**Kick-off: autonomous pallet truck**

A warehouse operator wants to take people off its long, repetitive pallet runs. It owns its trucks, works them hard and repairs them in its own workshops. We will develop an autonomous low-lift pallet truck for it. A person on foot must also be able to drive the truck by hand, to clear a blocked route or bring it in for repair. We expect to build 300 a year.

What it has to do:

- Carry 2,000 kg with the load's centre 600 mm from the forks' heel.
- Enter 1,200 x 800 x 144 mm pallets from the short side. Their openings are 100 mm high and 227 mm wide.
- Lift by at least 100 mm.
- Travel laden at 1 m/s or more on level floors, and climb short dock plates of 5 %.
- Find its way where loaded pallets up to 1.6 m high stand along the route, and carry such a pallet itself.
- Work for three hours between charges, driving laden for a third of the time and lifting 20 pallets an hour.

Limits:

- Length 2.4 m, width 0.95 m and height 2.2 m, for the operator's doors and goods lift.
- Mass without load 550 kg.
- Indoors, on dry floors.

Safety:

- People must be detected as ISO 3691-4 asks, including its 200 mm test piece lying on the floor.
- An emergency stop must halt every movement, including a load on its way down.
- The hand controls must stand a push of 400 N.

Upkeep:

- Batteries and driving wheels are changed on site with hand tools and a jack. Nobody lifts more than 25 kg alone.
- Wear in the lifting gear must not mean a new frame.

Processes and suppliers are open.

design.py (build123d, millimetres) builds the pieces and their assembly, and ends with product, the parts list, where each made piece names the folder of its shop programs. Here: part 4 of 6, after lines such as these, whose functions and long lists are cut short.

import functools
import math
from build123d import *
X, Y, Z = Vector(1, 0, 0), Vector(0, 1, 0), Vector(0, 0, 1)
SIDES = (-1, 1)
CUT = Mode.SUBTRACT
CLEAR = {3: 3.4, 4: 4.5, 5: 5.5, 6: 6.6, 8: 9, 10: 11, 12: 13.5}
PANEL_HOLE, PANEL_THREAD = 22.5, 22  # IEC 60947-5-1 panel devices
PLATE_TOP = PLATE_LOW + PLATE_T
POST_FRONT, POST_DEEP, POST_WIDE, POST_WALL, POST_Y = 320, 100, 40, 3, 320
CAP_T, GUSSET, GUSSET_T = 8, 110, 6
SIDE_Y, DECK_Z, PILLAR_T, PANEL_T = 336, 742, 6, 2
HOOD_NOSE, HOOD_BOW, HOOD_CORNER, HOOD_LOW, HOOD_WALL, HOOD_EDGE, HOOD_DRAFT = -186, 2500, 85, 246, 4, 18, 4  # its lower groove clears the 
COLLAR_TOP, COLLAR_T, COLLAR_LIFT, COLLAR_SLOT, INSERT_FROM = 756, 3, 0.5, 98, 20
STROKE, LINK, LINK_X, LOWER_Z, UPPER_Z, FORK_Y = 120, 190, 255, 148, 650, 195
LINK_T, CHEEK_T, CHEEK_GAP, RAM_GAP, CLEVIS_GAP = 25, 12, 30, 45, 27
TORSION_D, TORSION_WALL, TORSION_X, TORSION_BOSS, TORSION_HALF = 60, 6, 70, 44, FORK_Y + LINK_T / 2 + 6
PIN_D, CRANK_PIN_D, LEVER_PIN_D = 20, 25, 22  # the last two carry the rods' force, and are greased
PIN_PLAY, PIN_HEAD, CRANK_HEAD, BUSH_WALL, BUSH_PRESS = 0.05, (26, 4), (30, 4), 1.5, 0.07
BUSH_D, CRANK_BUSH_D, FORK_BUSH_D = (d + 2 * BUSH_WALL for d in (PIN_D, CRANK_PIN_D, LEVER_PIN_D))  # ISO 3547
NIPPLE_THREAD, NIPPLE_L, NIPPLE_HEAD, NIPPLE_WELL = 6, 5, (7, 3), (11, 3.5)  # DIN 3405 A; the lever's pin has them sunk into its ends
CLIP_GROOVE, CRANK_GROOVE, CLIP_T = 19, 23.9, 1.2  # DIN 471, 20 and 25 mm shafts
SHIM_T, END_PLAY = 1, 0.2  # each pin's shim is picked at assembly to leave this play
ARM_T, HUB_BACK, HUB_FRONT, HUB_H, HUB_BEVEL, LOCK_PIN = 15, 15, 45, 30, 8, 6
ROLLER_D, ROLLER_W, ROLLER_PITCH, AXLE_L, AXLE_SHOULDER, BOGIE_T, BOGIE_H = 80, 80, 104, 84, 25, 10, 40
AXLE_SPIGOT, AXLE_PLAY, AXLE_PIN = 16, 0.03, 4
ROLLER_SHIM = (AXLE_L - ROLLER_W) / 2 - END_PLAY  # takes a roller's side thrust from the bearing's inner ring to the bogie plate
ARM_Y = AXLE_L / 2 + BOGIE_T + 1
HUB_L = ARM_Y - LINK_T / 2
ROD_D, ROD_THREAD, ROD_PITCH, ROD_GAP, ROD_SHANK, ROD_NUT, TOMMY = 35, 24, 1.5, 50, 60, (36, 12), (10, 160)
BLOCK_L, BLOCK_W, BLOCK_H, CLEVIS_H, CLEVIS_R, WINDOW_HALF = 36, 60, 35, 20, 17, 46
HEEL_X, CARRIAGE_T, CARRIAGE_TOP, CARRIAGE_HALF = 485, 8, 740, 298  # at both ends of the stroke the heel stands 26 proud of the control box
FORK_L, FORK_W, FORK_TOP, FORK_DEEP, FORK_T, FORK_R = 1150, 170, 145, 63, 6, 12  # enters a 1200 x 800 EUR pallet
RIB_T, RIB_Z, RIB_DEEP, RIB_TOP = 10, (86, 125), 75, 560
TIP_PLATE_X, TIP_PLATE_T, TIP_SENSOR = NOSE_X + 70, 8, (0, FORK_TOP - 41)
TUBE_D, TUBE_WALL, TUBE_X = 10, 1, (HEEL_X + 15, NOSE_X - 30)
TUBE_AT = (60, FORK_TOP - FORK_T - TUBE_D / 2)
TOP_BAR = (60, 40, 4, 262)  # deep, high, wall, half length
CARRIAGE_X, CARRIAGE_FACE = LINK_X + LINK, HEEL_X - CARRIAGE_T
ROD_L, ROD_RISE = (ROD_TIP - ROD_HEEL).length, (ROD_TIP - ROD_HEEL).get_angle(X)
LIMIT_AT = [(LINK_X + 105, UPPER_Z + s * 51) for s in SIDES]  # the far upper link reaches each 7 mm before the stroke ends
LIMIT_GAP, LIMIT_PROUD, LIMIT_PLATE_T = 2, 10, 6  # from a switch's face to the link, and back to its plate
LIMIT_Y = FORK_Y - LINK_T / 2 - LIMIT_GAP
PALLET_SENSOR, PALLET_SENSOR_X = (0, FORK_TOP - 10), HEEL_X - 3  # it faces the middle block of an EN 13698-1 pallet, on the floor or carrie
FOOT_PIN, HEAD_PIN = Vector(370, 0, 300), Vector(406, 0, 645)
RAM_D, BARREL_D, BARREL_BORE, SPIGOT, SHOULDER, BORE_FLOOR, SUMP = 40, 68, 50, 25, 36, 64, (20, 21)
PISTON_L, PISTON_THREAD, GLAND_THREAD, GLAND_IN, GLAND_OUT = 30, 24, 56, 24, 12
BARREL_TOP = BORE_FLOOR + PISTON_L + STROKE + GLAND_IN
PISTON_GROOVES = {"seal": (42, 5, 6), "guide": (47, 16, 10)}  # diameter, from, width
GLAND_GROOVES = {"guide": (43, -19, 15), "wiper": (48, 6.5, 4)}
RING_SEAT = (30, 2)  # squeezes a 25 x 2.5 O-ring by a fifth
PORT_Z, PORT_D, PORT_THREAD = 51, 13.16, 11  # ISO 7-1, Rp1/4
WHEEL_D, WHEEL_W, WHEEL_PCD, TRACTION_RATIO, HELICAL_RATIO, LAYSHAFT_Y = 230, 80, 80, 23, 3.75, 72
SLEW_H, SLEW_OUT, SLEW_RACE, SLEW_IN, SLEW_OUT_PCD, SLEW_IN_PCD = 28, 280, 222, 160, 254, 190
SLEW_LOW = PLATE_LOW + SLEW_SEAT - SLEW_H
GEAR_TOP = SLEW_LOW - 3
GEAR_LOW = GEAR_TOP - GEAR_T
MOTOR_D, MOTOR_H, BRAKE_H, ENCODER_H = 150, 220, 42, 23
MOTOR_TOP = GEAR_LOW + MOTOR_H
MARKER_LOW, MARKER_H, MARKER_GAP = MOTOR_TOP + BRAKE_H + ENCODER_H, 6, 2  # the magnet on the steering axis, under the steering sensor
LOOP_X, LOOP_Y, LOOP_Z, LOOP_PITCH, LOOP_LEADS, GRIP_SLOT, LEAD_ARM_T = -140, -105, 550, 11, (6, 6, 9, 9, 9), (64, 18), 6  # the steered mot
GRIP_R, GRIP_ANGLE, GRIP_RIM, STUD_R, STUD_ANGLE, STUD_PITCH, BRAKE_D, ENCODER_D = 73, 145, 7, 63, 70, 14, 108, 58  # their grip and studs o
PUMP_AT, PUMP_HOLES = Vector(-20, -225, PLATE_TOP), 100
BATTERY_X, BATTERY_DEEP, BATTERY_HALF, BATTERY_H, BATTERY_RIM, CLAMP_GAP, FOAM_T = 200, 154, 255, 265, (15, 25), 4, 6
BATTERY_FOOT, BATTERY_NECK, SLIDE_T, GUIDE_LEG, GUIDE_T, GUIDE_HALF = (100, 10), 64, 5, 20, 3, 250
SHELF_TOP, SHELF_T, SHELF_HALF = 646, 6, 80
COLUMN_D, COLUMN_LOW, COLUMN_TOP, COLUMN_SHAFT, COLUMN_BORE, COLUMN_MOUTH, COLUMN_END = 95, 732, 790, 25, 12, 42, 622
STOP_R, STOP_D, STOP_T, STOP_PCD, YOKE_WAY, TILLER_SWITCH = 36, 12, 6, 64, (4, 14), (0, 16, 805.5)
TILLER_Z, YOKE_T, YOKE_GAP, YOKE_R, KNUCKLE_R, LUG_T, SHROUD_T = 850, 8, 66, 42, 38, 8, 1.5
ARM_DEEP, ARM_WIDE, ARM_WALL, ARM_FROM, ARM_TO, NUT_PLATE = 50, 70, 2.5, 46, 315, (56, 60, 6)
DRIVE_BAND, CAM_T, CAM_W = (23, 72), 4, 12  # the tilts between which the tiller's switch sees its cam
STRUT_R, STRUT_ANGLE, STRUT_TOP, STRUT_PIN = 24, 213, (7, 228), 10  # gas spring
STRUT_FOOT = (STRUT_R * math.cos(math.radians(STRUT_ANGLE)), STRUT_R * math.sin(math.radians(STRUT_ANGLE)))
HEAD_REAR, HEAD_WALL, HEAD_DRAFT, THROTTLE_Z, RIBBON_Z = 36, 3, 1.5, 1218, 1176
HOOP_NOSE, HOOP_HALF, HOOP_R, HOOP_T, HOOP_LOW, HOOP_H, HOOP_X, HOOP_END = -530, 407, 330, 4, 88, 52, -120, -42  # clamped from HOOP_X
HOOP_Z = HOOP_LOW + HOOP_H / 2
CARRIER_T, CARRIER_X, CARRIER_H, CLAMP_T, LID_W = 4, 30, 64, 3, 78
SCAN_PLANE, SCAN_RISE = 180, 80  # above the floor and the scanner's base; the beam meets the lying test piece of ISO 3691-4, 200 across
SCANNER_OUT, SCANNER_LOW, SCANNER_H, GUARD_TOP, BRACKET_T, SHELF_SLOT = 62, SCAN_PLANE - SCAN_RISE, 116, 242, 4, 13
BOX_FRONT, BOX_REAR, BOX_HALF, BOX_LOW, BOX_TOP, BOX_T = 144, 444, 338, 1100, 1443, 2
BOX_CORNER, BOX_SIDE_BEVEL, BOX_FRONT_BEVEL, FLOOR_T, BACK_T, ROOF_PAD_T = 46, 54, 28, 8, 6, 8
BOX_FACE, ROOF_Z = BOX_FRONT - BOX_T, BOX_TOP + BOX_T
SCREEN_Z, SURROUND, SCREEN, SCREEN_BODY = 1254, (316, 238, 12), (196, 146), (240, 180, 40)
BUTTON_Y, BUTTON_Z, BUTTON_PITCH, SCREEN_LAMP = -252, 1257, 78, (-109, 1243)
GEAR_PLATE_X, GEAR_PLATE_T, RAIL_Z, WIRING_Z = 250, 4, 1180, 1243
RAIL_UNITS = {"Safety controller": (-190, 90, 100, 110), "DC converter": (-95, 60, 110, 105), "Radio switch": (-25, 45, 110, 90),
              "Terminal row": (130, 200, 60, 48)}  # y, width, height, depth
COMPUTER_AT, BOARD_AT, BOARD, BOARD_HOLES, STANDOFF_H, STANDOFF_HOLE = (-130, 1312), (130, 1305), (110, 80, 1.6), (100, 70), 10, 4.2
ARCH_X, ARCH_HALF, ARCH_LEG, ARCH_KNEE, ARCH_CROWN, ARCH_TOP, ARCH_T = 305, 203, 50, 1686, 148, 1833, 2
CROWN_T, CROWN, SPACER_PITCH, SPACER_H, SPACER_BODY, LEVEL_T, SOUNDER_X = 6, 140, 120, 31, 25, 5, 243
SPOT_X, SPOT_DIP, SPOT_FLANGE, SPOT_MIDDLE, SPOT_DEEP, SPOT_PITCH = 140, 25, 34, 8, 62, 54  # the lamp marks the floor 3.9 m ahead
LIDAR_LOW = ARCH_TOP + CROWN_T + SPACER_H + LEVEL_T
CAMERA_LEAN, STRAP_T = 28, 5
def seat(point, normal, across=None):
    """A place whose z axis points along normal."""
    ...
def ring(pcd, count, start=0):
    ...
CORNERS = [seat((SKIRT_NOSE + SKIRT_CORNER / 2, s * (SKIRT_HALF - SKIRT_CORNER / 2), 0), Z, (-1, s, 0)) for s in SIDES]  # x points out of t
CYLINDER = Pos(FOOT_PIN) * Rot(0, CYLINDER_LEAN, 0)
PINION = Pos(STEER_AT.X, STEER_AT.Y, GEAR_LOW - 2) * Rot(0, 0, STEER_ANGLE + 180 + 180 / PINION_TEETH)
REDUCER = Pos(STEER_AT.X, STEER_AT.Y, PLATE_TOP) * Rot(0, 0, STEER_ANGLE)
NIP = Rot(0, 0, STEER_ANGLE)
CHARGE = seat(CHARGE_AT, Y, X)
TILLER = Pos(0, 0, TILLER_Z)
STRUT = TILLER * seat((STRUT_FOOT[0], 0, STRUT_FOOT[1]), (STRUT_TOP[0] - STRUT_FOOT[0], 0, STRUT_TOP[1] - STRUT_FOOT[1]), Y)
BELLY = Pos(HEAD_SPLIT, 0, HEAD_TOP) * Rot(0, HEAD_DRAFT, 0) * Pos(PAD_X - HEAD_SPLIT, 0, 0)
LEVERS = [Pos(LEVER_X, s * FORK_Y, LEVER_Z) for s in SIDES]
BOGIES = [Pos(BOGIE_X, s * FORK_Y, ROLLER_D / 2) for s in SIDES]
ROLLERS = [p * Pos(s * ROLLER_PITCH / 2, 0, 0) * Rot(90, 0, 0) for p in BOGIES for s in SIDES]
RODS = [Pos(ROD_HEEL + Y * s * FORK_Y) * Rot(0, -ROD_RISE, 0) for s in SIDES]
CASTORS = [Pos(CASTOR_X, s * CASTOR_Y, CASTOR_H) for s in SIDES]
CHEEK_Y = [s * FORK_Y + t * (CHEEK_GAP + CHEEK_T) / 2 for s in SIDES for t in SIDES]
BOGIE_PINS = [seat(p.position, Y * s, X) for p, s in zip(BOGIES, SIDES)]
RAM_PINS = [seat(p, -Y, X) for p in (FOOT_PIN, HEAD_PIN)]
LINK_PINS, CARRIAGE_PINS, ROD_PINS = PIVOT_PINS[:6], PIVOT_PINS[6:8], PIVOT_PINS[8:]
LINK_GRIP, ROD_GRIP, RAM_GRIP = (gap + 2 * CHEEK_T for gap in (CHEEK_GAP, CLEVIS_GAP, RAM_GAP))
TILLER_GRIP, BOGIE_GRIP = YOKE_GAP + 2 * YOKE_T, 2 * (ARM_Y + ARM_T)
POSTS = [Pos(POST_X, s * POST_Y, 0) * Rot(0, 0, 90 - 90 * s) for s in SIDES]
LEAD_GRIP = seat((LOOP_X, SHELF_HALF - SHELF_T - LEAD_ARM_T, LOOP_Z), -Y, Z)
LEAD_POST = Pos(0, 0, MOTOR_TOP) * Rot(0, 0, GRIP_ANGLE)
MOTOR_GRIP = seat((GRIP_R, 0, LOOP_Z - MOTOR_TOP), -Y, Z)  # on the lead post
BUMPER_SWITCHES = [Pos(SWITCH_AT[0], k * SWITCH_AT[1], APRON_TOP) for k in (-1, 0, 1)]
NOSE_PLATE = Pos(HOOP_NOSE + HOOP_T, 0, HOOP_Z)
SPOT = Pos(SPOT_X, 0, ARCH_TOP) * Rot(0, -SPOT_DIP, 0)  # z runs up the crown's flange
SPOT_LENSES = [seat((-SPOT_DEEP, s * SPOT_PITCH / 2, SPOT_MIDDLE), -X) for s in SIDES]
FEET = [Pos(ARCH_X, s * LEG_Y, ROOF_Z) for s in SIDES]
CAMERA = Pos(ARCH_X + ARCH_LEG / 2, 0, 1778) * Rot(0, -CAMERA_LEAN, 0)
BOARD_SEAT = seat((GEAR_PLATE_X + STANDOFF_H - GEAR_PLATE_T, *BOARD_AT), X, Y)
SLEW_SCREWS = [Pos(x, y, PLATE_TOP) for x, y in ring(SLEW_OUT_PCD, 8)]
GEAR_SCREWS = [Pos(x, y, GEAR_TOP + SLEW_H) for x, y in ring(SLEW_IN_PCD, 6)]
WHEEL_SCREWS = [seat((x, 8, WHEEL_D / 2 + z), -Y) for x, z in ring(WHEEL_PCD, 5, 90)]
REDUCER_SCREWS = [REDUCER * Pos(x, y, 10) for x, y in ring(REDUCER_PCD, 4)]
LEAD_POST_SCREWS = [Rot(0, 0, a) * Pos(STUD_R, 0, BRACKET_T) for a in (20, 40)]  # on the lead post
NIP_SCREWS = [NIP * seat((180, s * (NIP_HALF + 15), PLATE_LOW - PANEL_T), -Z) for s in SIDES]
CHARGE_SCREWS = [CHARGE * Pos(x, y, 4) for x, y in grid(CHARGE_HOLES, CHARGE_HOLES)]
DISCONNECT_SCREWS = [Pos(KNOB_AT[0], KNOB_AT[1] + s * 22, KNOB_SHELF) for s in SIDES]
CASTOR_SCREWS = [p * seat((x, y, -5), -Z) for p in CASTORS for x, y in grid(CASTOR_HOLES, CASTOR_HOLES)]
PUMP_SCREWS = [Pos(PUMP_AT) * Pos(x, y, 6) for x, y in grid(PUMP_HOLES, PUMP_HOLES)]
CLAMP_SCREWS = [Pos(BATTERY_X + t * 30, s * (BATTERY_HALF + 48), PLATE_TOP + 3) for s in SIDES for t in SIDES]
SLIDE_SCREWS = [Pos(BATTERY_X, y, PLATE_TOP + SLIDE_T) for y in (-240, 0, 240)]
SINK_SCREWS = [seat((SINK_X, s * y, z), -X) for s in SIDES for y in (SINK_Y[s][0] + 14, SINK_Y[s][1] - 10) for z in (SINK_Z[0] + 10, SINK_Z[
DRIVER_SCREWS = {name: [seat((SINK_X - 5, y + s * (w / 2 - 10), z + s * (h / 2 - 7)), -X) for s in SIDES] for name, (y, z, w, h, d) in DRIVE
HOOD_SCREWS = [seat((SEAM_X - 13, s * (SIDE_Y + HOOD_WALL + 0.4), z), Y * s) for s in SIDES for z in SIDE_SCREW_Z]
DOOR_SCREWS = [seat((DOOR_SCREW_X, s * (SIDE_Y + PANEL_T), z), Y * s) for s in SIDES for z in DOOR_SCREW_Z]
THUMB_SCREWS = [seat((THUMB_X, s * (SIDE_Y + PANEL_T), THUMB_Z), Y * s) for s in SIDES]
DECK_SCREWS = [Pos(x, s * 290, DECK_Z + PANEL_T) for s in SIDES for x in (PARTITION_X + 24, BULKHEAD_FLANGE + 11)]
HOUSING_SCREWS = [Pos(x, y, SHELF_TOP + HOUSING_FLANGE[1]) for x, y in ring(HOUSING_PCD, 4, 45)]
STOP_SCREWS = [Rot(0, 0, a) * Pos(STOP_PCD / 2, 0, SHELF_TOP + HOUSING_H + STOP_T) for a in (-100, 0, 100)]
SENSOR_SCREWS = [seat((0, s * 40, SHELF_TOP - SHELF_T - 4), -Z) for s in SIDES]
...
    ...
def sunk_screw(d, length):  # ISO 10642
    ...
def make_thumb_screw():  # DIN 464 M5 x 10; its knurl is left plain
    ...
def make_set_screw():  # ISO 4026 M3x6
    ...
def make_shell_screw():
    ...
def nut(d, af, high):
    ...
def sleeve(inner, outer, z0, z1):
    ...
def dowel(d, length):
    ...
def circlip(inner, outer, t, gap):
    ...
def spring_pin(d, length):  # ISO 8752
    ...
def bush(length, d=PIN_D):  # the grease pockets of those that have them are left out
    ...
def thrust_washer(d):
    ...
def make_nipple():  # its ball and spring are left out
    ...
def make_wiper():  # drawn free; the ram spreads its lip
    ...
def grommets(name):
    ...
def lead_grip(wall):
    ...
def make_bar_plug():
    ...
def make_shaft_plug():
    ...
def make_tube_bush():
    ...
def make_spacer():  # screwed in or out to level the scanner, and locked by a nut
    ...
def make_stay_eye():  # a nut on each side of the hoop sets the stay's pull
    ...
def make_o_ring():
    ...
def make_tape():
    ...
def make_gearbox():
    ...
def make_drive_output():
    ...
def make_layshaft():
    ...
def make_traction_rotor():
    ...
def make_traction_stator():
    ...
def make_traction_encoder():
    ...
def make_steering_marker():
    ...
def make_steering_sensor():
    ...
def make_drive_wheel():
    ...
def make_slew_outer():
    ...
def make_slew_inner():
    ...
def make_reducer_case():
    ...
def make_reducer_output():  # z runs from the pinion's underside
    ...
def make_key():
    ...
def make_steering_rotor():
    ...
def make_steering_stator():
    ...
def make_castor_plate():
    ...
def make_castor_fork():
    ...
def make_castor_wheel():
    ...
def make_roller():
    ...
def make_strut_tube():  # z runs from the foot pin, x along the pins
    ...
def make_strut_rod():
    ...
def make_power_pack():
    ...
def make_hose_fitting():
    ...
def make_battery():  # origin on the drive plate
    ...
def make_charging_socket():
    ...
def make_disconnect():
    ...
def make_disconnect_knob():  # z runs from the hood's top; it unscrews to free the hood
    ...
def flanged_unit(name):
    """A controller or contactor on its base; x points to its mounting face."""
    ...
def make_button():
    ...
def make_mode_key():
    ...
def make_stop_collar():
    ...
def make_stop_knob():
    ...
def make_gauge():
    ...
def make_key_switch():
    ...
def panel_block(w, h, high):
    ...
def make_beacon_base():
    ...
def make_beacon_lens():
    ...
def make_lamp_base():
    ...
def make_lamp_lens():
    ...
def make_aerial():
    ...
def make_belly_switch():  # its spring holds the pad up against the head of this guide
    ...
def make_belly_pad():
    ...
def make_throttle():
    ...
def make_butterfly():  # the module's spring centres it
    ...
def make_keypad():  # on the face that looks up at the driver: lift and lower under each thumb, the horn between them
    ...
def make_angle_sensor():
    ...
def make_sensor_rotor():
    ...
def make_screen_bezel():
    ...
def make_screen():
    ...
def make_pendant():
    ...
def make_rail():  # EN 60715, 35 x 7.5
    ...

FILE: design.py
def rail_unit(name):
    y, w, h, d = RAIL_UNITS[name]
    x = GEAR_PLATE_X
    with BuildPart() as part:
        upright(box(x + 3, x + d, RAIL_Z - h / 2, RAIL_Z + h / 2, 3), y - w / 2, y + w / 2)
        upright(outline([(x, RAIL_Z - 16.8), (x + 6.5, RAIL_Z - 16.8), (x + 6.5, RAIL_Z - 17.5), (x + 7.5, RAIL_Z - 17.5), (x + 7.5, RAIL_Z + 17.5),
                         (x + 6.5, RAIL_Z + 17.5), (x + 6.5, RAIL_Z + 16.8), (x, RAIL_Z + 16.8)]), y - w, y + w, CUT)
        for s in SIDES:
            across(box(y - w / 2 + 5, y + w / 2 - 5, RAIL_Z + s * (h / 2 - 12) - 5, RAIL_Z + s * (h / 2 - 12) + 5), x + d, x + d + 8)
    return part.part


def make_computer():
    (y, z), x = COMPUTER_AT, GEAR_PLATE_X
    with BuildPart() as part:
        across(box(y - 110, y + 110, z - 50, z + 50, 4), x, x + 3)
        across(box(y - 95, y + 95, z - 60, z + 60, 4), x, x + 55)
        for k in range(-7, 8):
            across(box(y + 12 * k - 2, y + 12 * k + 2, z - 58, z + 58), x + 55, x + 67)
        holes(COMPUTER_SCREWS, CLEAR[4], 3)
    return part.part


# Sensors and lamps
def make_scanner():
    with BuildPart() as part:
        raised(box(-50, 52, -52, 52, 24), 0, SCAN_RISE - 18)
        turned(solid([(66, SCAN_RISE - 18), (94, SCAN_RISE + 18), (96, SCAN_RISE + 18), (96, SCANNER_H, 2)]))
        holes([seat((0, s * 35, 0), -Z) for s in SIDES], 5, 10)
    return part.part


def make_lidar_base():
    with BuildPart() as part:
        raised(box(-53, 53, -53, 53, 12), 0, 56)
        holes([seat((x, y, 0), -Z) for x, y in ring(80, 3)], 5, 10)
    return part.part


def make_lidar_band():
    return round_piece(solid([(104, 56), (104, 74)]))


def make_lidar_head():
    return round_piece([(0, 74), (102, 74), (98, 110, 5), (0, 110)])


def make_spot_case():  # origin at the foot of the crown's flange
    with BuildPart() as part:
        across(belt(*[(s * SPOT_PITCH / 2, SPOT_MIDDLE, 35) for s in SIDES]), -SPOT_DEEP, 0)
        fillet(part.faces().sort_by(Axis.X)[-1].edges(), 12)
        holes(SPOT_LENSES, 50, 4)
        holes(SPOT_SCREWS, 6, 19)
    return part.part


def make_spot_lens():
    return round_piece([(0, -4), (50, -4), (50, 0), (40, 3), (22, 5), (0, 6)])


def make_sounder():
    with BuildPart() as part:
        turned([(0, 0), (68, 0), (68, -62, 8), (0, -62)], Pos(SOUNDER_X, 0, ARCH_TOP))
        holes(SOUNDER_SCREWS, 5, 15)
    return part.part


def make_camera():  # z runs up its strap
    with BuildPart() as part:
        raised(box(STRAP_T, STRAP_T + 50, -45, 45, 8), -100, -38)
        boss([Pos(STRAP_T + 25, s * 22, -100) for s in SIDES], 24, -5, 0)
        holes([seat((0, s * 14, -65), -X) for s in SIDES], 4, 14)
    return part.part


def make_bumper_switch():
    with BuildPart() as part:
        raised(box(-25, 25, -16, 16, 3), -42, 0)
        boss([Pos(-10, 0, -42)], 20, -16, 0)
        holes([Pos(s * 14, 0, 0) for s in SIDES], 4, 10)
    return part.part


def barrel_sensor(d, length):
    """Threaded all along, with its face at z = 0."""
    return round_piece([(0, -length - 10), (0.75 * d, -length - 10), (0.75 * d, -length), (d, -length), (d, 0), (0, 0)])


if __name__ == "__main__":
    FLIP, LIE = Rot(180, 0, 0), Rot(90, 0, 0)
    under = lambda places, t: [p * Pos(0, 0, -t) * FLIP for p in places]
    copies = lambda places, piece: [p * piece for p in places]
    mirrored = lambda z: [Pos(0, 0, z) * FLIP, Pos(0, 0, z)]
    forks = [Pos(0, s * FORK_Y, 0) for s in SIDES]
    beside = lambda places, y: [p * Pos(0, s * y, 0) for p in places for s in SIDES]
    ram_side = (RAM_GAP + CHEEK_T) / 2
    ram_seat = CYLINDER * Pos(0, 0, BORE_FLOOR + STROKE / 2)
    gland_seat = CYLINDER * Pos(0, 0, BARREL_TOP)
    tiller_pins = [TILLER * seat((x, 0, z), Y, X) for x, z in ((0, 0), STRUT_FOOT, STRUT_TOP)]
    ends_of = lambda *lots: [p * Pos(0, 0, -grip / 2 - END_PLAY) for places, grip in lots for p in places]
    pin_ends = ends_of((LINK_PINS, LINK_GRIP), (RAM_PINS, RAM_GRIP), (tiller_pins[:1], TILLER_GRIP), (BOGIE_PINS, BOGIE_GRIP))
    crank_ends = ends_of((CARRIAGE_PINS, LINK_GRIP), (ROD_PINS, ROD_GRIP))
    washer_seats = lambda places, gap, eye: [p * Pos(0, 0, s * (gap + eye) / 4) for p in places for s in SIDES]
    nipples = [p * Pos(0, 0, grip / 2 + CRANK_HEAD[1]) for places, grip in ((CARRIAGE_PINS, LINK_GRIP), (ROD_PINS, ROD_GRIP)) for p in places]
    nipples += [p * LIE * end for p in LEVERS for end in LEVER_NIPPLES]
    rod_heels, rod_tips = RODS, [p * Pos(ROD_L, 0, 0) * Rot(0, 0, 180) for p in RODS]
    rod_nut = Pos(ROD_GAP + BLOCK_L, 0, 0) * Rot(0, 90, 0)
    strut_ends = [p * Pos(0, 0, -grip / 2 - END_PLAY) for p, grip in zip(tiller_pins[1:], (TILLER_GRIP, ARM_WIDE))]
    clip_seats = lambda ends, t: [p * Pos(0, 0, -SHIM_T - 0.05 - t) for p in ends]
    roller_bearings = [p * Pos(0, 0, z) for p in ROLLERS for z in (-ROLLER_W / 2, BEARING_IN)]
    bogie_sides = [p * Rot(0, 0, a) * Pos(0, AXLE_L / 2 + BOGIE_T, 0) for p in BOGIES for a in (180, 0)]
    hubs = beside(LEVERS, (LINK_T + HUB_L) / 2)
    battery_sides = [Pos(BATTERY_X, 0, PLATE_TOP) * Rot(0, 0, a) * Pos(0, BATTERY_HALF, 0) for a in (180, 0)]
    knuckles = beside([TILLER], (STRUT_GAP - LUG_T) / 2)
    panel_nuts = under(WALL_DEVICES + ROOF_DEVICES, BOX_T) + under(GAUGES, HOOD_WALL) + under([KEY_SWITCH], COLLAR_T) + under([BELLY], HEAD_WALL)
    top_bar = Pos(CARRIAGE_FACE - TOP_BAR[0] / 2, 0, CARRIAGE_TOP - TOP_BAR[1] / 2)
    lidar = Pos(ARCH_X, 0, LIDAR_LOW)
    seal = lambda slot, face: sleeve(*sorted((slot[0], face)), slot[1], slot[1] + slot[2])
    guide = lambda slot, face: Pos(0, 0, slot[1]) * circlip(*sorted((slot[0], face)), slot[2], 4)

    assembly = Compound(children=[
        make_drive_plate(),  # Drive plate-1
        make_skirt(),  # Skirt-1
        *copies(POSTS, make_post()),  # Post
        *copies(mirrored(BOX_LOW - CAP_T / 2), make_post_cap()),  # Post cap
        *copies(beside([Pos(POST_FRONT, 0, BOX_LOW - CAP_T)], POST_Y - 6), make_gusset()),  # Gusset
        make_bulkhead(),  # Bulkhead-1
        make_partition(),  # Partition-1
        *copies(beside([Pos()], SIDE_Y - PILLAR_T / 2), make_pillar()),  # Pillar
        make_tiller_shelf(),  # Tiller shelf-1
        make_lead_arm(),  # Lead arm-1
        LEAD_GRIP * lead_grip(LEAD_ARM_T),  # Lead grip-1
        make_switch_plate(),  # Switch plate-1
        *copies(RESTS, make_hood_rest()),  # Hood rest
        make_disconnect_bracket(),  # Disconnect bracket-1
        *copies([Pos(LINK_X, y, LOWER_Z) for y in CHEEK_Y], make_link_bracket()),  # Link bracket
        *copies([Pos(LINK_X, y, UPPER_Z) for y in CHEEK_Y], make_link_lug()),  # Link lug
        *copies(beside([Pos(FOOT_PIN)], ram_side), make_cylinder_bracket()),  # Cylinder bracket
        *copies([Pos(BATTERY_X + s * (BATTERY_FOOT[0] / 2 + 1 + GUIDE_T), 0, PLATE_TOP + GUIDE_LEG) * Rot(0, 0, 90 + 90 * s) * FLIP for s in SIDES], make_battery_guide()),  # Battery guide
        make_battery_slide(),  # Battery slide-1
        *copies(SLIDE_SCREWS, sunk_screw(4, 12)),  # Slide screw
        make_wheel_hatch(),  # Wheel hatch-1
        *copies(HATCH_SCREWS, button_screw(8, 12)),  # Hatch screw
        *copies(CASTORS, make_stool()),  # Stool
        *copies(CASTORS, make_castor_pad()),  # Castor pad
        *copies(CASTORS, make_castor_plate()),  # Castor plate
        *copies(CASTORS, make_castor_fork()),  # Castor fork
        *copies(CASTORS, make_castor_wheel()),  # Castor wheel
        *copies(CASTOR_SCREWS, cap_screw(8, 16)),  # Castor screw

        make_gearbox(),  # Drive gearbox-1
        make_drive_output(),  # Crown wheel shaft-1
        Pos(0, LAYSHAFT_Y, 0) * make_layshaft(),  # Layshaft-1
        make_traction_rotor(),  # Traction rotor-1
        make_traction_stator(),  # Traction stator-1
        sleeve(25.2, BRAKE_D, MOTOR_TOP, MOTOR_TOP + BRAKE_H),  # Traction brake-1
        make_traction_encoder(),  # Traction encoder-1

        LEAD_POST * make_lead_post(),  # Lead post-1
        LEAD_POST * MOTOR_GRIP * lead_grip(BRACKET_T),  # Motor grip-1
        *copies([LEAD_POST * p for p in LEAD_POST_SCREWS], cap_screw(5, 12)),  # Lead post screw
        Pos(0, 0, MARKER_LOW) * make_steering_marker(),  # Steering marker-1
        make_steering_sensor(),  # Steering sensor-1
        make_sensor_bracket(),  # Sensor bracket-1
        *copies(MOUNT_SCREWS, cap_screw(6, 10)),  # Mount screw
        make_drive_wheel(),  # Drive wheel-1
        *copies(WHEEL_SCREWS, cap_screw(10, 30)),  # Wheel screw
        Pos(0, 0, GEAR_LOW) * make_ring_gear(),  # Ring gear-1
        Pos(0, 0, GEAR_TOP) * make_slew_inner(),  # Slewing inner ring-1
        Pos(0, 0, SLEW_LOW) * make_slew_outer(),  # Slewing outer ring-1
        *copies(GEAR_SCREWS, cap_screw(10, 65)),  # Gear screw
        *copies(SLEW_SCREWS, cap_screw(10, 35)),  # Slewing screw
        REDUCER * make_reducer_case(),  # Steering reducer-1
        PINION * make_reducer_output(),  # Reducer output-1
        REDUCER * make_steering_rotor(),  # Steering rotor-1
        REDUCER * make_steering_stator(),  # Steering stator-1
        PINION * make_key(),  # Pinion key-1
        PINION * make_pinion(),  # Pinion-1
        PINION * sleeve(6.6, 28, -2, 0),  # Pinion washer-1
        PINION * Pos(0, 0, -2) * FLIP * cap_screw(6, 16),  # Pinion screw-1
        *copies(REDUCER_SCREWS, cap_screw(6, 20)),  # Reducer screw
        NIP * make_pinion_guard(),  # Pinion guard-1
        *copies(NIP_SCREWS, cap_screw(6, 12)),  # Guard screw

        *copies(forks, make_fork()),  # Fork
        *copies(forks, make_fork_nose()),  # Fork nose
        *copies(beside(forks, FORK_W / 2 - FORK_T - RIB_T / 2), make_fork_rib()),  # Fork rib
        *copies([p * Pos(0, *TUBE_AT) for p in forks], make_cable_tube()),  # Cable tube
        *copies([p * seat((x, *TUBE_AT), X * s) for p in forks for s, x in zip(SIDES, TUBE_X)], make_tube_bush()),  # Tube bush
        *copies([p * Pos(TIP_PLATE_X, 0, 0) for p in forks], make_tip_plate()),  # Tip plate
        make_carriage_plate(),  # Carriage plate-1
        *copies([Pos(0, y, 0) for y in CHEEK_Y], make_carriage_web()),  # Carriage web
        *copies(beside([Pos()], ram_side), make_ram_lug()),  # Ram lug
        top_bar * make_top_bar(),  # Top bar-1
        *copies([top_bar * seat((0, s * TOP_BAR[3], 0), Y * s, X) for s in SIDES], make_bar_plug()),  # Bar plug
        *copies([p * Pos(LINK_X, 0, LOWER_Z) for p in forks], make_lower_link()),  # Lower link
        *copies([p * Pos(LINK_X, 0, UPPER_Z) for p in forks], make_upper_link()),  # Upper link
        Pos(LINK_X + TORSION_X, 0, LOWER_Z) * LIE * make_torsion_tube(),  # Torsion tube-1
        *copies([seat((LINK_X + TORSION_X, s * TORSION_HALF, LOWER_Z), Y * s) for s in SIDES], make_shaft_plug()),  # Shaft plug
        *copies(washer_seats(LINK_PINS, CHEEK_GAP, LINK_T) + washer_seats(RAM_PINS, RAM_GAP, RAM_D), thrust_washer(PIN_D)),  # Thrust washer
        *copies(washer_seats(CARRIAGE_PINS, CHEEK_GAP, LINK_T), thrust_washer(CRANK_PIN_D)),  # Carriage washer
        *copies([p * Pos(ROD_L / 2, 0, 0) * Rot(0, 90, 0) for p in RODS], make_rod_bar()),  # Rod bar
        *copies(rod_heels, make_heel_block()),  # Heel block
        *copies(rod_tips, make_tip_block()),  # Tip block
        *copies([p * rod_nut for p in rod_heels], nut(ROD_THREAD, *ROD_NUT)),  # Heel nut
        *copies([p * rod_nut for p in rod_tips], nut(ROD_THREAD, *ROD_NUT)),  # Tip nut
        *copies(beside([p for ends in zip(rod_heels, rod_tips) for p in ends], (CLEVIS_GAP + CHEEK_T) / 2), make_rod_cheek()),  # Rod cheek
        *copies(LEVERS, make_lever_lug()),  # Lever lug
        *copies(hubs, make_lever_hub()),  # Lever hub
        *copies(beside(LEVERS, ARM_Y + ARM_T / 2), make_lever_arm()),  # Lever arm
        *copies([p * LIE for p in LEVERS], make_lever_pin()),  # Lever pin
        *copies([p * Pos(0, 0, -HUB_H / 2) for p in hubs], spring_pin(LOCK_PIN, HUB_H)),  # Locking pin
        *copies([p * LIE for p in beside(LEVERS, FORK_W / 2 - 8)], bush(15, LEVER_PIN_D)),  # Fork bush
        *copies([p * LIE for p in beside(BOGIES, ARM_Y + ARM_T / 2)], bush(15)),  # Arm bush
        *copies(LINK_PINS + RAM_PINS, bush(25)),  # Link bush
        *copies(CARRIAGE_PINS + ROD_PINS, bush(25, CRANK_PIN_D)),  # Crank bush
        *copies(LINK_PINS, make_link_pin()),  # Link pin
        *copies(CARRIAGE_PINS, make_carriage_pin()),  # Carriage pin
        *copies(ROD_PINS, make_rod_pin()),  # Rod pin
        *copies(RAM_PINS, make_ram_pin()),  # Ram pin
        *copies(pin_ends, sleeve(PIN_D + 0.1, 28, -SHIM_T, 0)),  # Pin shim
        *copies(clip_seats(pin_ends, CLIP_T), circlip(CLIP_GROOVE, 24.2, CLIP_T, 5)),  # Pin clip
        *copies(crank_ends, sleeve(CRANK_PIN_D + 0.1, 35, -SHIM_T, 0)),  # Crank shim
        *copies(clip_seats(crank_ends, CLIP_T), circlip(CRANK_GROOVE, 30, CLIP_T, 4)),  # Crank clip
        *copies(nipples, make_nipple()),  # Grease nipple
        *copies(bogie_sides, make_bogie_plate()),  # Bogie plate
        *copies(BOGIE_PINS, make_bogie_pin()),  # Bogie pin
        *copies(ROLLERS, make_axle()),  # Axle
        *copies([p * Pos(s * ROLLER_PITCH / 2, -BOGIE_T / 2, -BOGIE_H / 2) for p in bogie_sides for s in SIDES], spring_pin(AXLE_PIN, BOGIE_H)),  # Axle pin
        *copies(ROLLERS, make_roller()),  # Load roller
        *copies(roller_bearings, sleeve(20, 28.6, 0, 14)),  # Roller inner ring
        *copies(roller_bearings, sleeve(28.7, 47, 0, 14)),  # Roller outer ring
        *copies([p * seat((0, 0, s * ROLLER_W / 2), Z * s) for p in ROLLERS for s in SIDES], sleeve(20.1, 28, 0, ROLLER_SHIM)),  # Roller shim
        *copies([p * seat((TIP_PLATE_X + 30, *TIP_SENSOR), X) for p in forks], barrel_sensor(18, 40)),  # Tip sensor
        seat((PALLET_SENSOR_X, *PALLET_SENSOR), X) * barrel_sensor(18, 30),  # Pallet sensor-1
        *copies([seat((x, LIMIT_Y, z), Y) for x, z in LIMIT_AT], barrel_sensor(12, 35)),  # Lift switch
        *copies([p * seat((TIP_PLATE_X + TIP_PLATE_T / 2, *TIP_SENSOR), X) for p in forks] + [seat((CARRIAGE_FACE, *PALLET_SENSOR), -X)], nut(18, 24, 4)),  # Sensor nut
        *copies([seat((x, LIMIT_Y - LIMIT_PROUD - LIMIT_PLATE_T, z), -Y) for x, z in LIMIT_AT], nut(12, 17, 4)),  # Switch nut

        CYLINDER * make_barrel(),  # Barrel-1
        gland_seat * make_gland(),  # Gland-1
        ram_seat * make_ram(),  # Ram-1
        ram_seat * make_piston(),  # Piston-1
        ram_seat * Pos(0, 0, PISTON_L - RING_SEAT[1] / 2) * make_o_ring(),  # Piston O-ring-1
        ram_seat * seal(PISTON_GROOVES["seal"], BARREL_BORE + 1.3),  # Piston seal-1
        ram_seat * guide(PISTON_GROOVES["guide"], BARREL_BORE - 0.04),  # Piston guide strip-1
        gland_seat * guide(GLAND_GROOVES["guide"], RAM_D),  # Rod guide strip-1
        gland_seat * make_wiper(),  # Wiper-1
        CYLINDER * PORT * make_hose_fitting(),  # Hose fitting-1
        Pos(PUMP_AT) * make_power_pack(),  # Power pack-1
        *copies(PUMP_SCREWS, cap_screw(8, 20)),  # Pump screw
        Pos(BATTERY_X, 0, PLATE_TOP) * make_battery(),  # Battery-1
        *copies(battery_sides, make_battery_clamp()),  # Battery clamp
        *copies(battery_sides, make_clamp_pad()),  # Clamp pad
        *copies(CLAMP_SCREWS, cap_screw(6, 12)),  # Clamp screw
        CHARGE * make_charging_socket(),  # Charging socket-1
        *copies(CHARGE_SCREWS, button_screw(5, 12)),  # Socket screw
        make_disconnect(),  # Disconnect-1
        *copies(DISCONNECT_SCREWS, button_screw(5, 12)),  # Disconnect screw
        make_controller_plate(),  # Controller plate-1
        make_contactor_plate(),  # Contactor plate-1
        *copies(SINK_SCREWS, cap_screw(6, 16)),  # Plate screw
        flanged_unit("Traction controller"),  # Traction controller-1
        flanged_unit("Steering driver"),  # Steering driver-1
        flanged_unit("Main contactor"),  # Main contactor-1
        flanged_unit("Safety contactor"),  # Safety contactor-1
        flanged_unit("Main fuse"),  # Main fuse-1
        flanged_unit("Pump contactor"),  # Pump contactor-1
        flanged_unit("Field terminals"),  # Field terminals-1
        *copies([p for places in DRIVER_SCREWS.values() for p in places], cap_screw(5, 12)),  # Driver screw

        make_hood(),  # Hood-1
        *copies(HOOD_SCREWS, sleeve(6.4, 12, 0, 1.6)),  # Hood washer
        *copies([p * Pos(0, 0, 1.6) for p in HOOD_SCREWS], button_screw(6, 12)),  # Hood screw
        *copies(GAUGES, make_gauge()),  # Gauge
        KNOB * make_disconnect_knob(),  # Disconnect knob-1
        *copies(TAPES, make_tape()),  # Collar tape
        make_collar(),  # Collar-1
        make_collar_insert(),  # Collar insert-1
        KEY_SWITCH * make_key_switch(),  # Key switch-1
        *copies(COLLAR_SCREWS, cap_screw(5, 10)),  # Collar screw
        *copies(beside([Pos()], SIDE_Y + PANEL_T / 2), make_door()),  # Door
        make_deck(),  # Deck-1
        *copies(DOOR_SCREWS + DECK_SCREWS, button_screw(5, 8)),  # Panel screw
        *copies(THUMB_SCREWS, make_thumb_screw()),  # Thumb screw

        Pos(0, 0, SHELF_TOP) * make_tiller_housing(),  # Tiller housing-1
        *copies(HOUSING_SCREWS, cap_screw(6, 16)),  # Housing screw
        *copies([Pos(0, 0, z) for z in BEARING_Z], sleeve(25, 32, 0, 12)),  # Column inner ring
        *copies([Pos(0, 0, z) for z in BEARING_Z], sleeve(32.1, 47, 0, 12)),  # Column outer ring
        make_column(),  # Column-1
        Pos(0, 0, COLUMN_CLIP[1] + 0.05) * circlip(COLUMN_CLIP[0], 30, CLIP_T, 4),  # Column clip-1
        sleeve(COLUMN_SHAFT - 1.4, 42.4, SHELF_TOP + 32, SHELF_TOP + 44),  # Friction ring-1
        STOP_SEAT * Pos(0, 0, -19) * dowel(STOP_D, 30),  # Stop pin-1
        make_swivel_stop(),  # Swivel stop-1
        *copies(STOP_SCREWS, button_screw(6, 16)),  # Stop screw
        make_angle_sensor(),  # Angle sensor-1
        make_sensor_rotor(),  # Sensor rotor-1
        ROTOR_SCREW * make_set_screw(),  # Rotor screw-1
        *copies(SENSOR_SCREWS + STEER_SCREWS, cap_screw(4, 8)),  # Sensor screw
        make_yoke_base(),  # Yoke base-1
        *copies(beside([TILLER], (YOKE_GAP + YOKE_T) / 2), make_yoke_cheek()),  # Yoke cheek
        *copies(YOKE_SCREWS, cap_screw(8, 20)),  # Yoke screw
        Pos(TILLER_SWITCH) * barrel_sensor(8, 22),  # Tiller switch-1
        Pos(*TILLER_SWITCH[:2], COLUMN_TOP + YOKE_T) * nut(8, 13, 4),  # Tiller switch nut-1
        TILLER * make_tiller_arm(),  # Tiller arm-1
        TILLER * make_nut_plate(),  # Nut plate-1
        *copies(knuckles, make_knuckle()),  # Knuckle
        *copies([p * LIE for p in knuckles], bush(LUG_T)),  # Knuckle bush
        *copies([TILLER * Rot(0, 0, a) * Rot(0, -SHROUD_RISE, 0) for a in (0, 180)], make_shroud()),  # Shroud
        TILLER * Pos(0, TILLER_SWITCH[1], 0) * Rot(0, 90 + DRIVE_BAND[0], 0) * make_switch_cam(),  # Switch cam-1
        tiller_pins[0] * make_tiller_pin(),  # Tiller pin-1
        tiller_pins[1] * make_strut_pin(),  # Strut pin-1
        tiller_pins[2] * make_arm_pin(),  # Arm pin-1
        *copies(strut_ends, sleeve(STRUT_PIN + 0.1, 16, -SHIM_T, 0)),  # Strut shim
        *copies(clip_seats(strut_ends, E_CLIP[1]), circlip(E_CLIP[0], 16, E_CLIP[1], 6.5)),  # Strut clip
        STRUT * make_strut_tube(),  # Gas spring tube-1
        STRUT * make_strut_rod(),  # Gas spring rod-1
        make_front_shell(),  # Front shell-1
        make_rear_shell(),  # Rear shell-1
        *copies(HEAD_SCREWS, cap_screw(6, 12)),  # Head screw
        *copies(THROTTLE_SCREWS, cap_screw(5, 8)),  # Throttle screw
        *copies(SHELL_SCREWS, make_shell_screw()),  # Shell screw
        make_throttle(),  # Throttle-1
        make_butterfly(),  # Butterfly-1
        make_keypad(),  # Keypad-1
        make_head_strip(),  # Head strip-1
        BELLY * make_belly_switch(),  # Belly switch-1
        BELLY * make_belly_pad(),  # Belly pad-1

        make_hoop(),  # Hoop-1
        *copies(mirrored(HOOP_Z), make_carrier()),  # Carrier
        *copies(beside([Pos(0, 0, HOOP_Z + CARRIER_H / 2)], HOOP_HALF + 2 - LID_W / 2), make_carrier_lid()),  # Carrier lid
        *copies(CARRIER_SCREWS, button_screw(8, 12)),  # Carrier screw
        *copies(beside([Pos((HOOP_X + HOOP_END) / 2, 0, HOOP_Z)], HOOP_HALF + CLAMP_T / 2), make_hoop_clamp()),  # Hoop clamp
        *copies(HOOP_SCREWS, button_screw(4, 12)),  # Hoop screw
        *copies(STAY_EYES, make_stay_eye()),  # Stay eye
        *copies(under(STAY_EYES, HOOP_T) + STAY_EYES, nut(5, 8, 4.7)),  # Stay nut
        NOSE_PLATE * make_nose_plate(),  # Nose plate-1
        *copies(NOSE_SCREWS, button_screw(4, 8)),  # Nose screw
        make_apron(),  # Apron-1
        *copies(APRON_SCREWS, button_screw(8, 16)),  # Apron screw
        *copies(BUMPER_SWITCHES, make_bumper_switch()),  # Bumper switch
        *copies(SWITCH_SCREWS, button_screw(4, 10)),  # Switch screw
        *copies([p * Pos(0, 0, SCANNER_LOW) for p in CORNERS], make_scanner_shelf()),  # Scanner shelf
        *copies([p * Pos(0, 0, GUARD_TOP - BRACKET_T) for p in CORNERS], make_scanner_guard()),  # Scanner guard
        *copies(SHELF_SCREWS + GUARD_SCREWS, button_screw(6, 12)),  # Bracket screw
        *copies([p * Pos(SCANNER_OUT, 0, SCANNER_LOW) for p in CORNERS], make_scanner()),  # Safety scanner
        *copies(SCANNER_SCREWS, cap_screw(5, 12)),  # Scanner screw

        make_box_floor(),  # Box floor-1
        make_box_wall(),  # Box wall-1
        make_box_roof(),  # Box roof-1
        make_back_frame(),  # Back frame-1
        *copies([p * Pos(0, 0, -BOX_T - ROOF_PAD_T) for p in FEET], make_roof_pad()),  # Roof pad
        *copies(BOX_SCREWS, cap_screw(8, 16)),  # Box screw
        make_back_cover(),  # Back cover-1
        *copies(BACK_SCREWS, button_screw(5, 8)),  # Back screw
        make_screen_bezel(),  # Screen bezel-1
        make_screen(),  # Screen-1
        seat((BOX_FACE - SURROUND[2], *SCREEN_LAMP), -X) * round_piece([(0, 0), (7, 0), (7, 1, 0.8), (0, 1)]),  # Screen lamp-1
        *copies(SCREEN_SCREWS, cap_screw(4, 10)),  # Screen screw
        *copies(BUTTONS[:1], make_button()),  # Start button
        *copies(BUTTONS[1:2], make_button()),  # Mode button
        BUTTONS[1] * make_mode_key(),  # Mode key-1
        *copies(BUTTONS[2:], make_button()),  # Reset button
        *copies(STOPS, make_stop_collar()),  # Emergency stop
        *copies(STOPS, make_stop_knob()),  # Stop knob
        SERVICE_PORT * panel_block(72, 24, 6),  # Service port-1
        DISPLAY * panel_block(92, 88, 4),  # Status display-1
        BEACON * make_beacon_base(),  # Beacon base-1
        BEACON * make_beacon_lens(),  # Beacon lens-1
        RUN_LAMP * make_lamp_base(),  # Run lamp base-1
        RUN_LAMP * make_lamp_lens(),  # Run lamp lens-1
        *copies(panel_nuts, nut(PANEL_THREAD, 27, 6)),  # Panel nut
        *copies(AERIALS, make_aerial()),  # Aerial
        *copies(under(AERIALS, BOX_T), nut(8, 13, 4)),  # Aerial nut
        make_gear_plate(),  # Gear plate-1
        *copies(GEAR_PLATE_SCREWS, button_screw(4, 12)),  # Gear plate screw
        make_rail(),  # Rail-1
        *copies(RAIL_SCREWS, button_screw(4, 6)),  # Rail screw
        rail_unit("Safety controller"),  # Safety controller-1
        rail_unit("DC converter"),  # DC converter-1
        rail_unit("Radio switch"),  # Radio switch-1
        rail_unit("Terminal row"),  # Terminal row-1
        make_computer(),  # Computer-1
        *copies(COMPUTER_SCREWS, cap_screw(4, 8)),  # Computer screw
        *copies([p * Pos(0, 0, -BOARD[2] - STANDOFF_H) for p in BOARD_SCREWS], sleeve(3, STANDOFF_HOLE, 0, STANDOFF_H)),  # Standoff
        BOARD_SEAT * make_board(),  # Lamp board-1
        *copies(BOARD_SCREWS, cap_screw(3, 6)),  # Board screw
        make_pocket(),  # Pendant pocket-1
        *copies(POCKET_SCREWS, button_screw(5, 10)),  # Pocket screw
        make_pendant(),  # Pendant-1
        *copies(PENDANT_SCREWS, button_screw(4, 10)),  # Pendant screw

        *copies([Pos(ARCH_X + s * (ARCH_LEG - ARCH_T) / 2, 0, 0) for s in SIDES], make_arch_cheek()),  # Arch cheek
        Pos(ARCH_X, 0, 0) * make_arch_outer(),  # Arch outer band-1
        Pos(ARCH_X, 0, 0) * make_arch_inner(),  # Arch inner band-1
        *copies(FEET, make_arch_foot()),  # Arch foot
        *copies(FOOT_SCREWS, button_screw(8, 16)),  # Foot screw
        make_crown(),  # Crown-1
        make_camera_strap(),  # Camera strap-1
        CAMERA * make_camera(),  # Pallet camera-1
        *copies(CAMERA_SCREWS, cap_screw(4, 12)),  # Camera screw
        SPOT * make_spot_case(),  # Blue spot case-1
        *copies([SPOT * p for p in SPOT_LENSES], make_spot_lens()),  # Blue spot lens
        *copies([SPOT * p for p in SPOT_SCREWS], cap_screw(6, 16)),  # Spot screw
        make_sounder(),  # Sounder-1
        *copies(SOUNDER_SCREWS, button_screw(5, 12)),  # Sounder screw
        *copies(SPACERS, make_spacer()),  # Levelling spacer
        *copies(SPACERS, nut(6, 10, 3)),  # Spacer nut
        make_level_plate(),  # Level plate-1
        *copies([p * Pos(0, 0, SPACER_H + LEVEL_T) for p in SPACERS], button_screw(6, 12)),  # Level screw
        lidar * make_lidar_base(),  # Lidar base-1
        lidar * make_lidar_band(),  # Lidar window-1
        lidar * make_lidar_head(),  # Lidar head-1
        *copies(LIDAR_SCREWS, cap_screw(5, 12)),  # Lidar screw

        *grommets("Partition grommet"),  # Partition grommet
        *grommets("Bulkhead grommet"),  # Bulkhead grommet
        *grommets("Post grommet"),  # Post grommet
        *grommets("Floor grommet"),  # Floor grommet

        *grommets("Pendant grommet"),  # Pendant grommet
        *grommets("Plate grommet"),  # Plate grommet
        *grommets("Foot grommet"),  # Foot grommet
        *grommets("Arch grommet"),  # Arch grommet
        *grommets("Gear plate grommet"),  # Gear plate grommet
        *grommets("Skirt grommet"),  # Skirt grommet
        *grommets("Apron grommet"),  # Apron grommet
        *grommets("Skirt plug"),  # Skirt plug
        *grommets("Post plug"),  # Post plug
        *grommets("Vent plug"),  # Vent plug
    ])

    BLACK, ORANGE, ZINC, GREY, DARK = "black paint", "#e8641b paint", "zinc steel", "#9a9ea3 plastic", "black plastic"
    S235, S355, DC01, C45 = "mild steel S235", "structural steel S355", "steel DC01", "steel C45"
    CRMO = "alloy steel 42CrMo4"  # the bar is bought quenched and tempered

    def made(material, finish, *names):
        return {name: {"folder": name.lower().replace(" ", "_"), "material": material, "finish": finish} for name in names}

    def standard(size, *names, **more):
        return {name: {"bought": size, **more} for name in names}

    def unit(name, finish, grams, material="steel", **more):
        return {"bought": name, "finish": finish, "grams": grams, "material": material, **more}

    def thread(d, pitch, place, z0, z1, male=False, **more):
        return {"male": male, "d": d, "pitch": pitch, "from": list((place * Pos(0, 0, z0)).position), "to": list((place * Pos(0, 0, z1)).position), **more}

    def tapped(d, places, start, end):
        return [thread(d, {4: 0.7, 5: 0.8, 6: 1, 8: 1.25, 10: 1.5}[d], p, -start, -end) for p in places]

    def panel(name, finish, grams):
        return unit(name, finish, grams, "PA6", threads=[thread(PANEL_THREAD, 1.5, Pos(), 0, -16, True)])

    DRIVE_UNIT = "upright drive unit: AC motor 24 V 1.5 kW, helical-bevel gearbox 23:1, brake 16 N m, two-channel encoder 64 pulses"
    STEERING_UNIT = "servomotor 24 V 400 W with absolute encoder and planetary reducer 40:1"
    POWER_PACK = "hydraulic power unit: motor 24 V 1.2 kW, gear pump 4.7 l/min, tank, check valve, relief valve 145 bar, normally closed lowering valve, flow regulator"
    SLEWING, CASTOR = "sealed ball slewing ring 160 x 280 x 31, centring diameters H7 and h7", "sprung swivel castor 100 x 40, polyurethane, 400 kg, preload 600 N, travel 12"
    GAS_SPRING, CONTACTOR = "gas spring 8/18, 700 N, stroke 45, oil damped on extension to 40 mm/s", "contactor 24 V 250 A, breaking 1,000 A, with mirror contact"
    BELLY_SWITCH, THROTTLE = "belly reverse switch with sprung pad, travel 5", "tiller control module 24 V with self-centring butterfly throttle, CAN"
    MODE_SWITCH = "mode key switch 24 V"
    BUSH, ANGLE_SENSOR = "wrapped plain bush 20 x 23 x {}, steel-backed bronze with a PTFE lining", "bearingless angle sensor 24 V, two channels, with its D-bore magnet ring"
    GREASED_BUSH = "wrapped plain bush {} x {:g} x {}, steel-backed bronze with grease pockets and a ring groove"
    PANEL_PC, STOP, LIDAR, SPOT_NAME = "10 inch touch screen 24 V 12 W", "emergency stop button, 2 NC", "360 degree navigation laser scanner 24 V 10 W", "twin blue LED spot lamp 24 V 6 W"
    BEACON_NAME, LAMP_NAME = "red LED beacon 24 V 3 W", "green LED lamp 24 V 3 W"
    up = lambda points, z: [Pos(x, y, z) for x, y in points]
    down = lambda points, z: [seat((x, y, z), -Z) for x, y in points]

    pieces = {
        **made(S355, BLACK, "Drive plate", "Link bracket", "Link lug", "Cylinder bracket", "Fork", "Fork nose", "Fork rib", "Carriage plate", "Carriage web", "Ram lug",
               "Lower link", "Torsion tube", "Upper link", "Heel block", "Tip block", "Rod cheek", "Lever lug", "Lever hub", "Lever arm", "Bogie plate", "Barrel", "Swivel stop"),
        **made(CRMO, ZINC, "Rod bar"),
        **made(S235, BLACK, "Skirt", "Post", "Post cap", "Gusset", "Bulkhead", "Partition", "Pillar", "Tiller shelf", "Stool", "Castor pad", "Tip plate", "Top bar",
               "Hood rest", "Disconnect bracket", "Cable tube", "Nut plate", "Battery guide", "Battery clamp", "Yoke base", "Yoke cheek",
               "Switch plate", "Lead arm", "Wheel hatch", "Tiller arm", "Knuckle", "Shroud", "Switch cam", "Carrier", "Carrier lid", "Nose plate", "Apron", "Scanner shelf",
               "Arch cheek", "Arch outer band", "Arch inner band", "Arch foot", "Crown", "Camera strap", "Level plate"),
        **made(S235, ZINC, "Scanner guard", "Hoop clamp", "Gland", "Gear plate", "Pinion guard", "Sensor bracket", "Lead post"),
        **made(S235, ORANGE, "Box floor", "Back frame", "Roof pad"),
        **made(DC01, ORANGE, "Door", "Deck", "Box wall", "Box roof", "Back cover"),
        **made(S355, ORANGE, "Pendant pocket"),
        **made(CRMO, "blackened steel", "Link pin", "Carriage pin", "Rod pin", "Ram pin", "Tiller pin", "Lever pin", "Bogie pin", "Strut pin", "Arm pin"),
        **made(C45, "blackened steel", "Axle", "Ring gear", "Pinion"),
        **made(C45, BLACK, "Column"),
        **made(C45, "chrome", "Ram"),
        **made(C45, "steel", "Piston"),
        **made("aluminium 6061-T6", "aluminium", "Controller plate", "Contactor plate", "Tiller housing", "Head strip"),
        **made("ABS", "#e8641b plastic", "Hood"),
        **made("PP", DARK, "Hoop"),
        **made("acetal (POM)", "white plastic", "Battery slide"),
        **made("ABS", GREY, "Collar", "Collar insert"),
        **made("PA6-GF30", DARK, "Front shell", "Rear shell"),
        **made("FR4", "green plastic", "Lamp board"),

        **standard("ISO4026 M3x6", "Rotor screw"), **standard("ISO4762 M3x6", "Board screw"), **standard("ISO4762 M4x8", "Computer screw", "Sensor screw"),
        **standard("ISO4762 M4x10", "Screen screw"), **standard("ISO4762 M4x12", "Camera screw"), **standard("ISO4762 M5x8", "Throttle screw"),
        **standard("ISO4762 M5x10", "Collar screw"), **standard("ISO4762 M5x12", "Driver screw", "Scanner screw", "Lidar screw", "Lead post screw"),
        **standard("ISO4762 M6x12", "Clamp screw", "Head screw", "Guard screw"), **standard("ISO4762 M6x16", "Pinion screw", "Housing screw", "Plate screw", "Spot screw"),
        **standard("ISO4762 M6x10", "Mount screw"), **standard("ISO10642 M4x12", "Slide screw"), **standard("ISO4035 M24x1.5", "Tip nut"),
        **standard("ISO4762 M6x20", "Reducer screw"), **standard("ISO4762 M8x16", "Castor screw", "Box screw"), **standard("ISO4762 M8x20", "Pump screw", "Yoke screw"),
        **standard("ISO4762 M10x30", "Wheel screw"), **standard("ISO4762 M10x35", "Slewing screw"), **standard("ISO4762 M10x65", "Gear screw"),
        **standard("ISO7380 M4x10", "Switch screw", "Pendant screw", finish="blackened steel"),
        **standard("ISO7380 M5x8", "Panel screw", "Back screw", finish=ORANGE),
        **standard("ISO7380 M5x10", "Pocket screw", finish=ORANGE), **standard("ISO7380 M4x6", "Rail screw"),
        **standard("ISO7380 M4x12", "Gear plate screw", "Hoop screw"), **standard("ISO7380 M5x12", "Sounder screw", "Socket screw", "Disconnect screw", finish="blackened steel"),
        **standard("ISO7380 M6x12", "Hood screw", finish=ORANGE), **standard("ISO7089 M6", "Hood washer", finish=ORANGE),
        **standard("ISO7380 M6x12", "Bracket screw", finish="blackened steel"), **standard("ISO7380 M6x12", "Level screw"), **standard("ISO7380 M6x16", "Stop screw"),
        **standard("ISO7380 M8x12", "Carrier screw", finish="blackened steel"), **standard("ISO7380 M8x12", "Hatch screw"),
        **standard("ISO7380 M8x16", "Foot screw", "Apron screw", finish="blackened steel"),
        **standard("ISO7380 M4x8", "Nose screw"), **standard("TAPPING 4.2x13", "Shell screw", finish="blackened steel"),
        **standard("ISO4032 M5", "Stay nut"), **standard("ISO4035 M8", "Aerial nut"), **standard("ISO4035 M6", "Spacer nut"), **standard("STANDOFF M3x10", "Standoff"),
        **standard("ISO2338 12x30", "Stop pin"), **standard("DIN6799 8", "Strut clip"), **standard("ORING 25x2.5", "Piston O-ring", material="rubber NBR"),
        **standard("BEARING 6204", "Roller inner ring", "Roller outer ring"), **standard("BEARING 6005", "Column inner ring", "Column outer ring"),
        "Locking pin": unit("slotted spring pin ISO 8752 6 x 30", "blackened steel", 4, "spring steel"),
        "Axle pin": unit("slotted spring pin ISO 8752 4 x 40", "blackened steel", 2.5, "spring steel"),
        "Grease nipple": unit("funnel grease nipple DIN 3405 A M6", ZINC, 2, threads=[thread(NIPPLE_THREAD, 1, Pos(), 0, -NIPPLE_L, True)]),
        "Crank shim": unit("shim ring DIN 988 25 x 35 x 1", "steel", 3.7), "Roller shim": unit(f"shim ring DIN 988 20 x 28 x {ROLLER_SHIM:g}", "steel", 4.3),
        "Pin shim": unit("shim ring DIN 988 20 x 28 x 1", "steel", 2.4), "Strut shim": unit("shim ring DIN 988 10 x 16 x 1", "steel", 1),
        "Thrust washer": unit("thrust washer 20.2 x 36, in steps from 1 to 4 thick", "bronze", 15, "phosphor bronze"),
        "Carriage washer": unit("thrust washer 25.2 x 41, in steps from 1 to 4 thick", "bronze", 17, "phosphor bronze"),
        "Heel nut": unit("thin nut M24 x 1.5, left hand", ZINC, 62, threads=[thread(ROD_THREAD, ROD_PITCH, Pos(), 0, ROD_NUT[1], left=True)]),
        "Thumb screw": unit("knurled screw DIN 464 M5 x 10", ZINC, 16, threads=[thread(5, 0.8, Pos(), 0, -10, True)]),
        "Pin clip": unit("circlip DIN 471 20 x 1.2", "blackened steel", 1.3, "spring steel"),
        "Crank clip": unit("circlip DIN 471 25 x 1.2", "blackened steel", 2, "spring steel"),
        "Column clip": unit("circlip DIN 471 25 x 1.2", "blackened steel", 2, "spring steel", flexible=True),
        "Link bush": unit(BUSH.format(25), "bronze", 19, "phosphor bronze"),
        "Crank bush": unit(GREASED_BUSH.format(CRANK_PIN_D, CRANK_BUSH_D, 25), "bronze", 24, "phosphor bronze"),
        "Fork bush": unit(GREASED_BUSH.format(LEVER_PIN_D, FORK_BUSH_D, 15), "bronze", 13, "phosphor bronze"),
        "Arm bush": unit(BUSH.format(15), "bronze", 12, "phosphor bronze"),
        "Knuckle bush": unit(BUSH.format(8), "bronze", 6, "phosphor bronze"),
        **{name: unit("blind " * name.endswith("plug") + f"grommet for a {d} hole in {wall} mm", "black rubber", round(d / 5), "rubber EPDM") for name, (_, d, wall) in GROMMETS.items()},
        "Lead grip": unit("split strain relief grommet for five cables, 64 x 18 in 6 mm", "black rubber", 12, "rubber EPDM"),
        "Motor grip": unit("split strain relief grommet for five cables, 64 x 18 in 4 mm", "black rubber", 10, "rubber EPDM"),
        "Clamp pad": unit("self-adhesive cellular rubber strip 12 x 6", "black rubber", 2, "foam"),
        "Collar tape": unit("double-sided acrylic foam tape 12 x 0.6", "grey rubber", 0.2, "foam"),
        "Friction ring": unit("rubber ring 23.6 x 42.4 x 12, greased in its bore", "black rubber", 15, "rubber NBR"),
        "Bar plug": unit("ribbed tube plug 60 x 40 x 4", DARK, 14, "HDPE"),
        "Shaft plug": unit("ribbed plug for round tube 60 x 6", DARK, 10, "HDPE"),
        "Tube bush": unit("ribbed push-in end bush for tube 10 x 1", DARK, 0.3, "HDPE"),
        "Pinion key": unit("parallel key DIN 6885 B 6 x 6 x 20", "steel", 6),
        "Pinion washer": unit("shaft end washer 6.6 x 28 x 2", ZINC, 9),
        "Rod guide strip": unit("split guide strip 40 x 43 x 15", GREY, 4, "PA6", flexible=True),
        "Piston guide strip": unit("split guide strip 47 x 50 x 10", GREY, 3, "PA6", flexible=True),
        "Piston seal": unit("piston seal 50 x 42 x 6", "blue rubber", 4, "TPU"),
        "Wiper": unit("wiper 40 x 48 x 4 / 7", "black rubber", 3, "rubber NBR"),
        "Hose fitting": unit("hose fitting R1/4, tight on its taper thread", ZINC, 45, threads=[thread(PORT_D, 1.337, Pos(), 0, -PORT_THREAD, True)]),  # drawn parallel
        "Panel nut": unit("panel nut M22 x 1.5", DARK, 3, "PA6", threads=[thread(PANEL_THREAD, 1.5, Pos(), 0, 6)]),
        "Sensor nut": unit("sensor lock nut M18 x 1", "chrome", 8, "brass", threads=[thread(18, 1, Pos(), 0, 4)]),
        "Switch nut": unit("sensor lock nut M12 x 1", "chrome", 4, "brass", threads=[thread(12, 1, Pos(), 0, 4)]),
        "Tiller switch nut": unit("sensor lock nut M8 x 1", "chrome", 3, "brass", threads=[thread(8, 1, Pos(), 0, 4)]),
        "Stay eye": unit("eye bolt M5 x 20", ZINC, 8, threads=[thread(5, 0.8, Pos(), 8.5, -HOOP_T - 7, True)]),
        "Levelling spacer": unit("hexagon spacer M6 x 25, male and female", "blackened steel", 18,
                                 threads=[thread(6, 1, Pos(), SPACER_H - SPACER_BODY, -CROWN_T - 2, True), thread(6, 1, Pos(), SPACER_H, SPACER_H - 14)]),

        "Drive gearbox": unit(DRIVE_UNIT, "dark grey paint", 17000, "cast iron", threads=tapped(10, up(ring(SLEW_IN_PCD, 6), GEAR_LOW), 0, 20)),
        "Crown wheel shaft": unit(DRIVE_UNIT, "steel", 3200, threads=tapped(10, WHEEL_SCREWS, 14, 32)),
        "Layshaft": unit(DRIVE_UNIT, "steel", 1600), "Traction rotor": unit(DRIVE_UNIT, "steel", 6200),
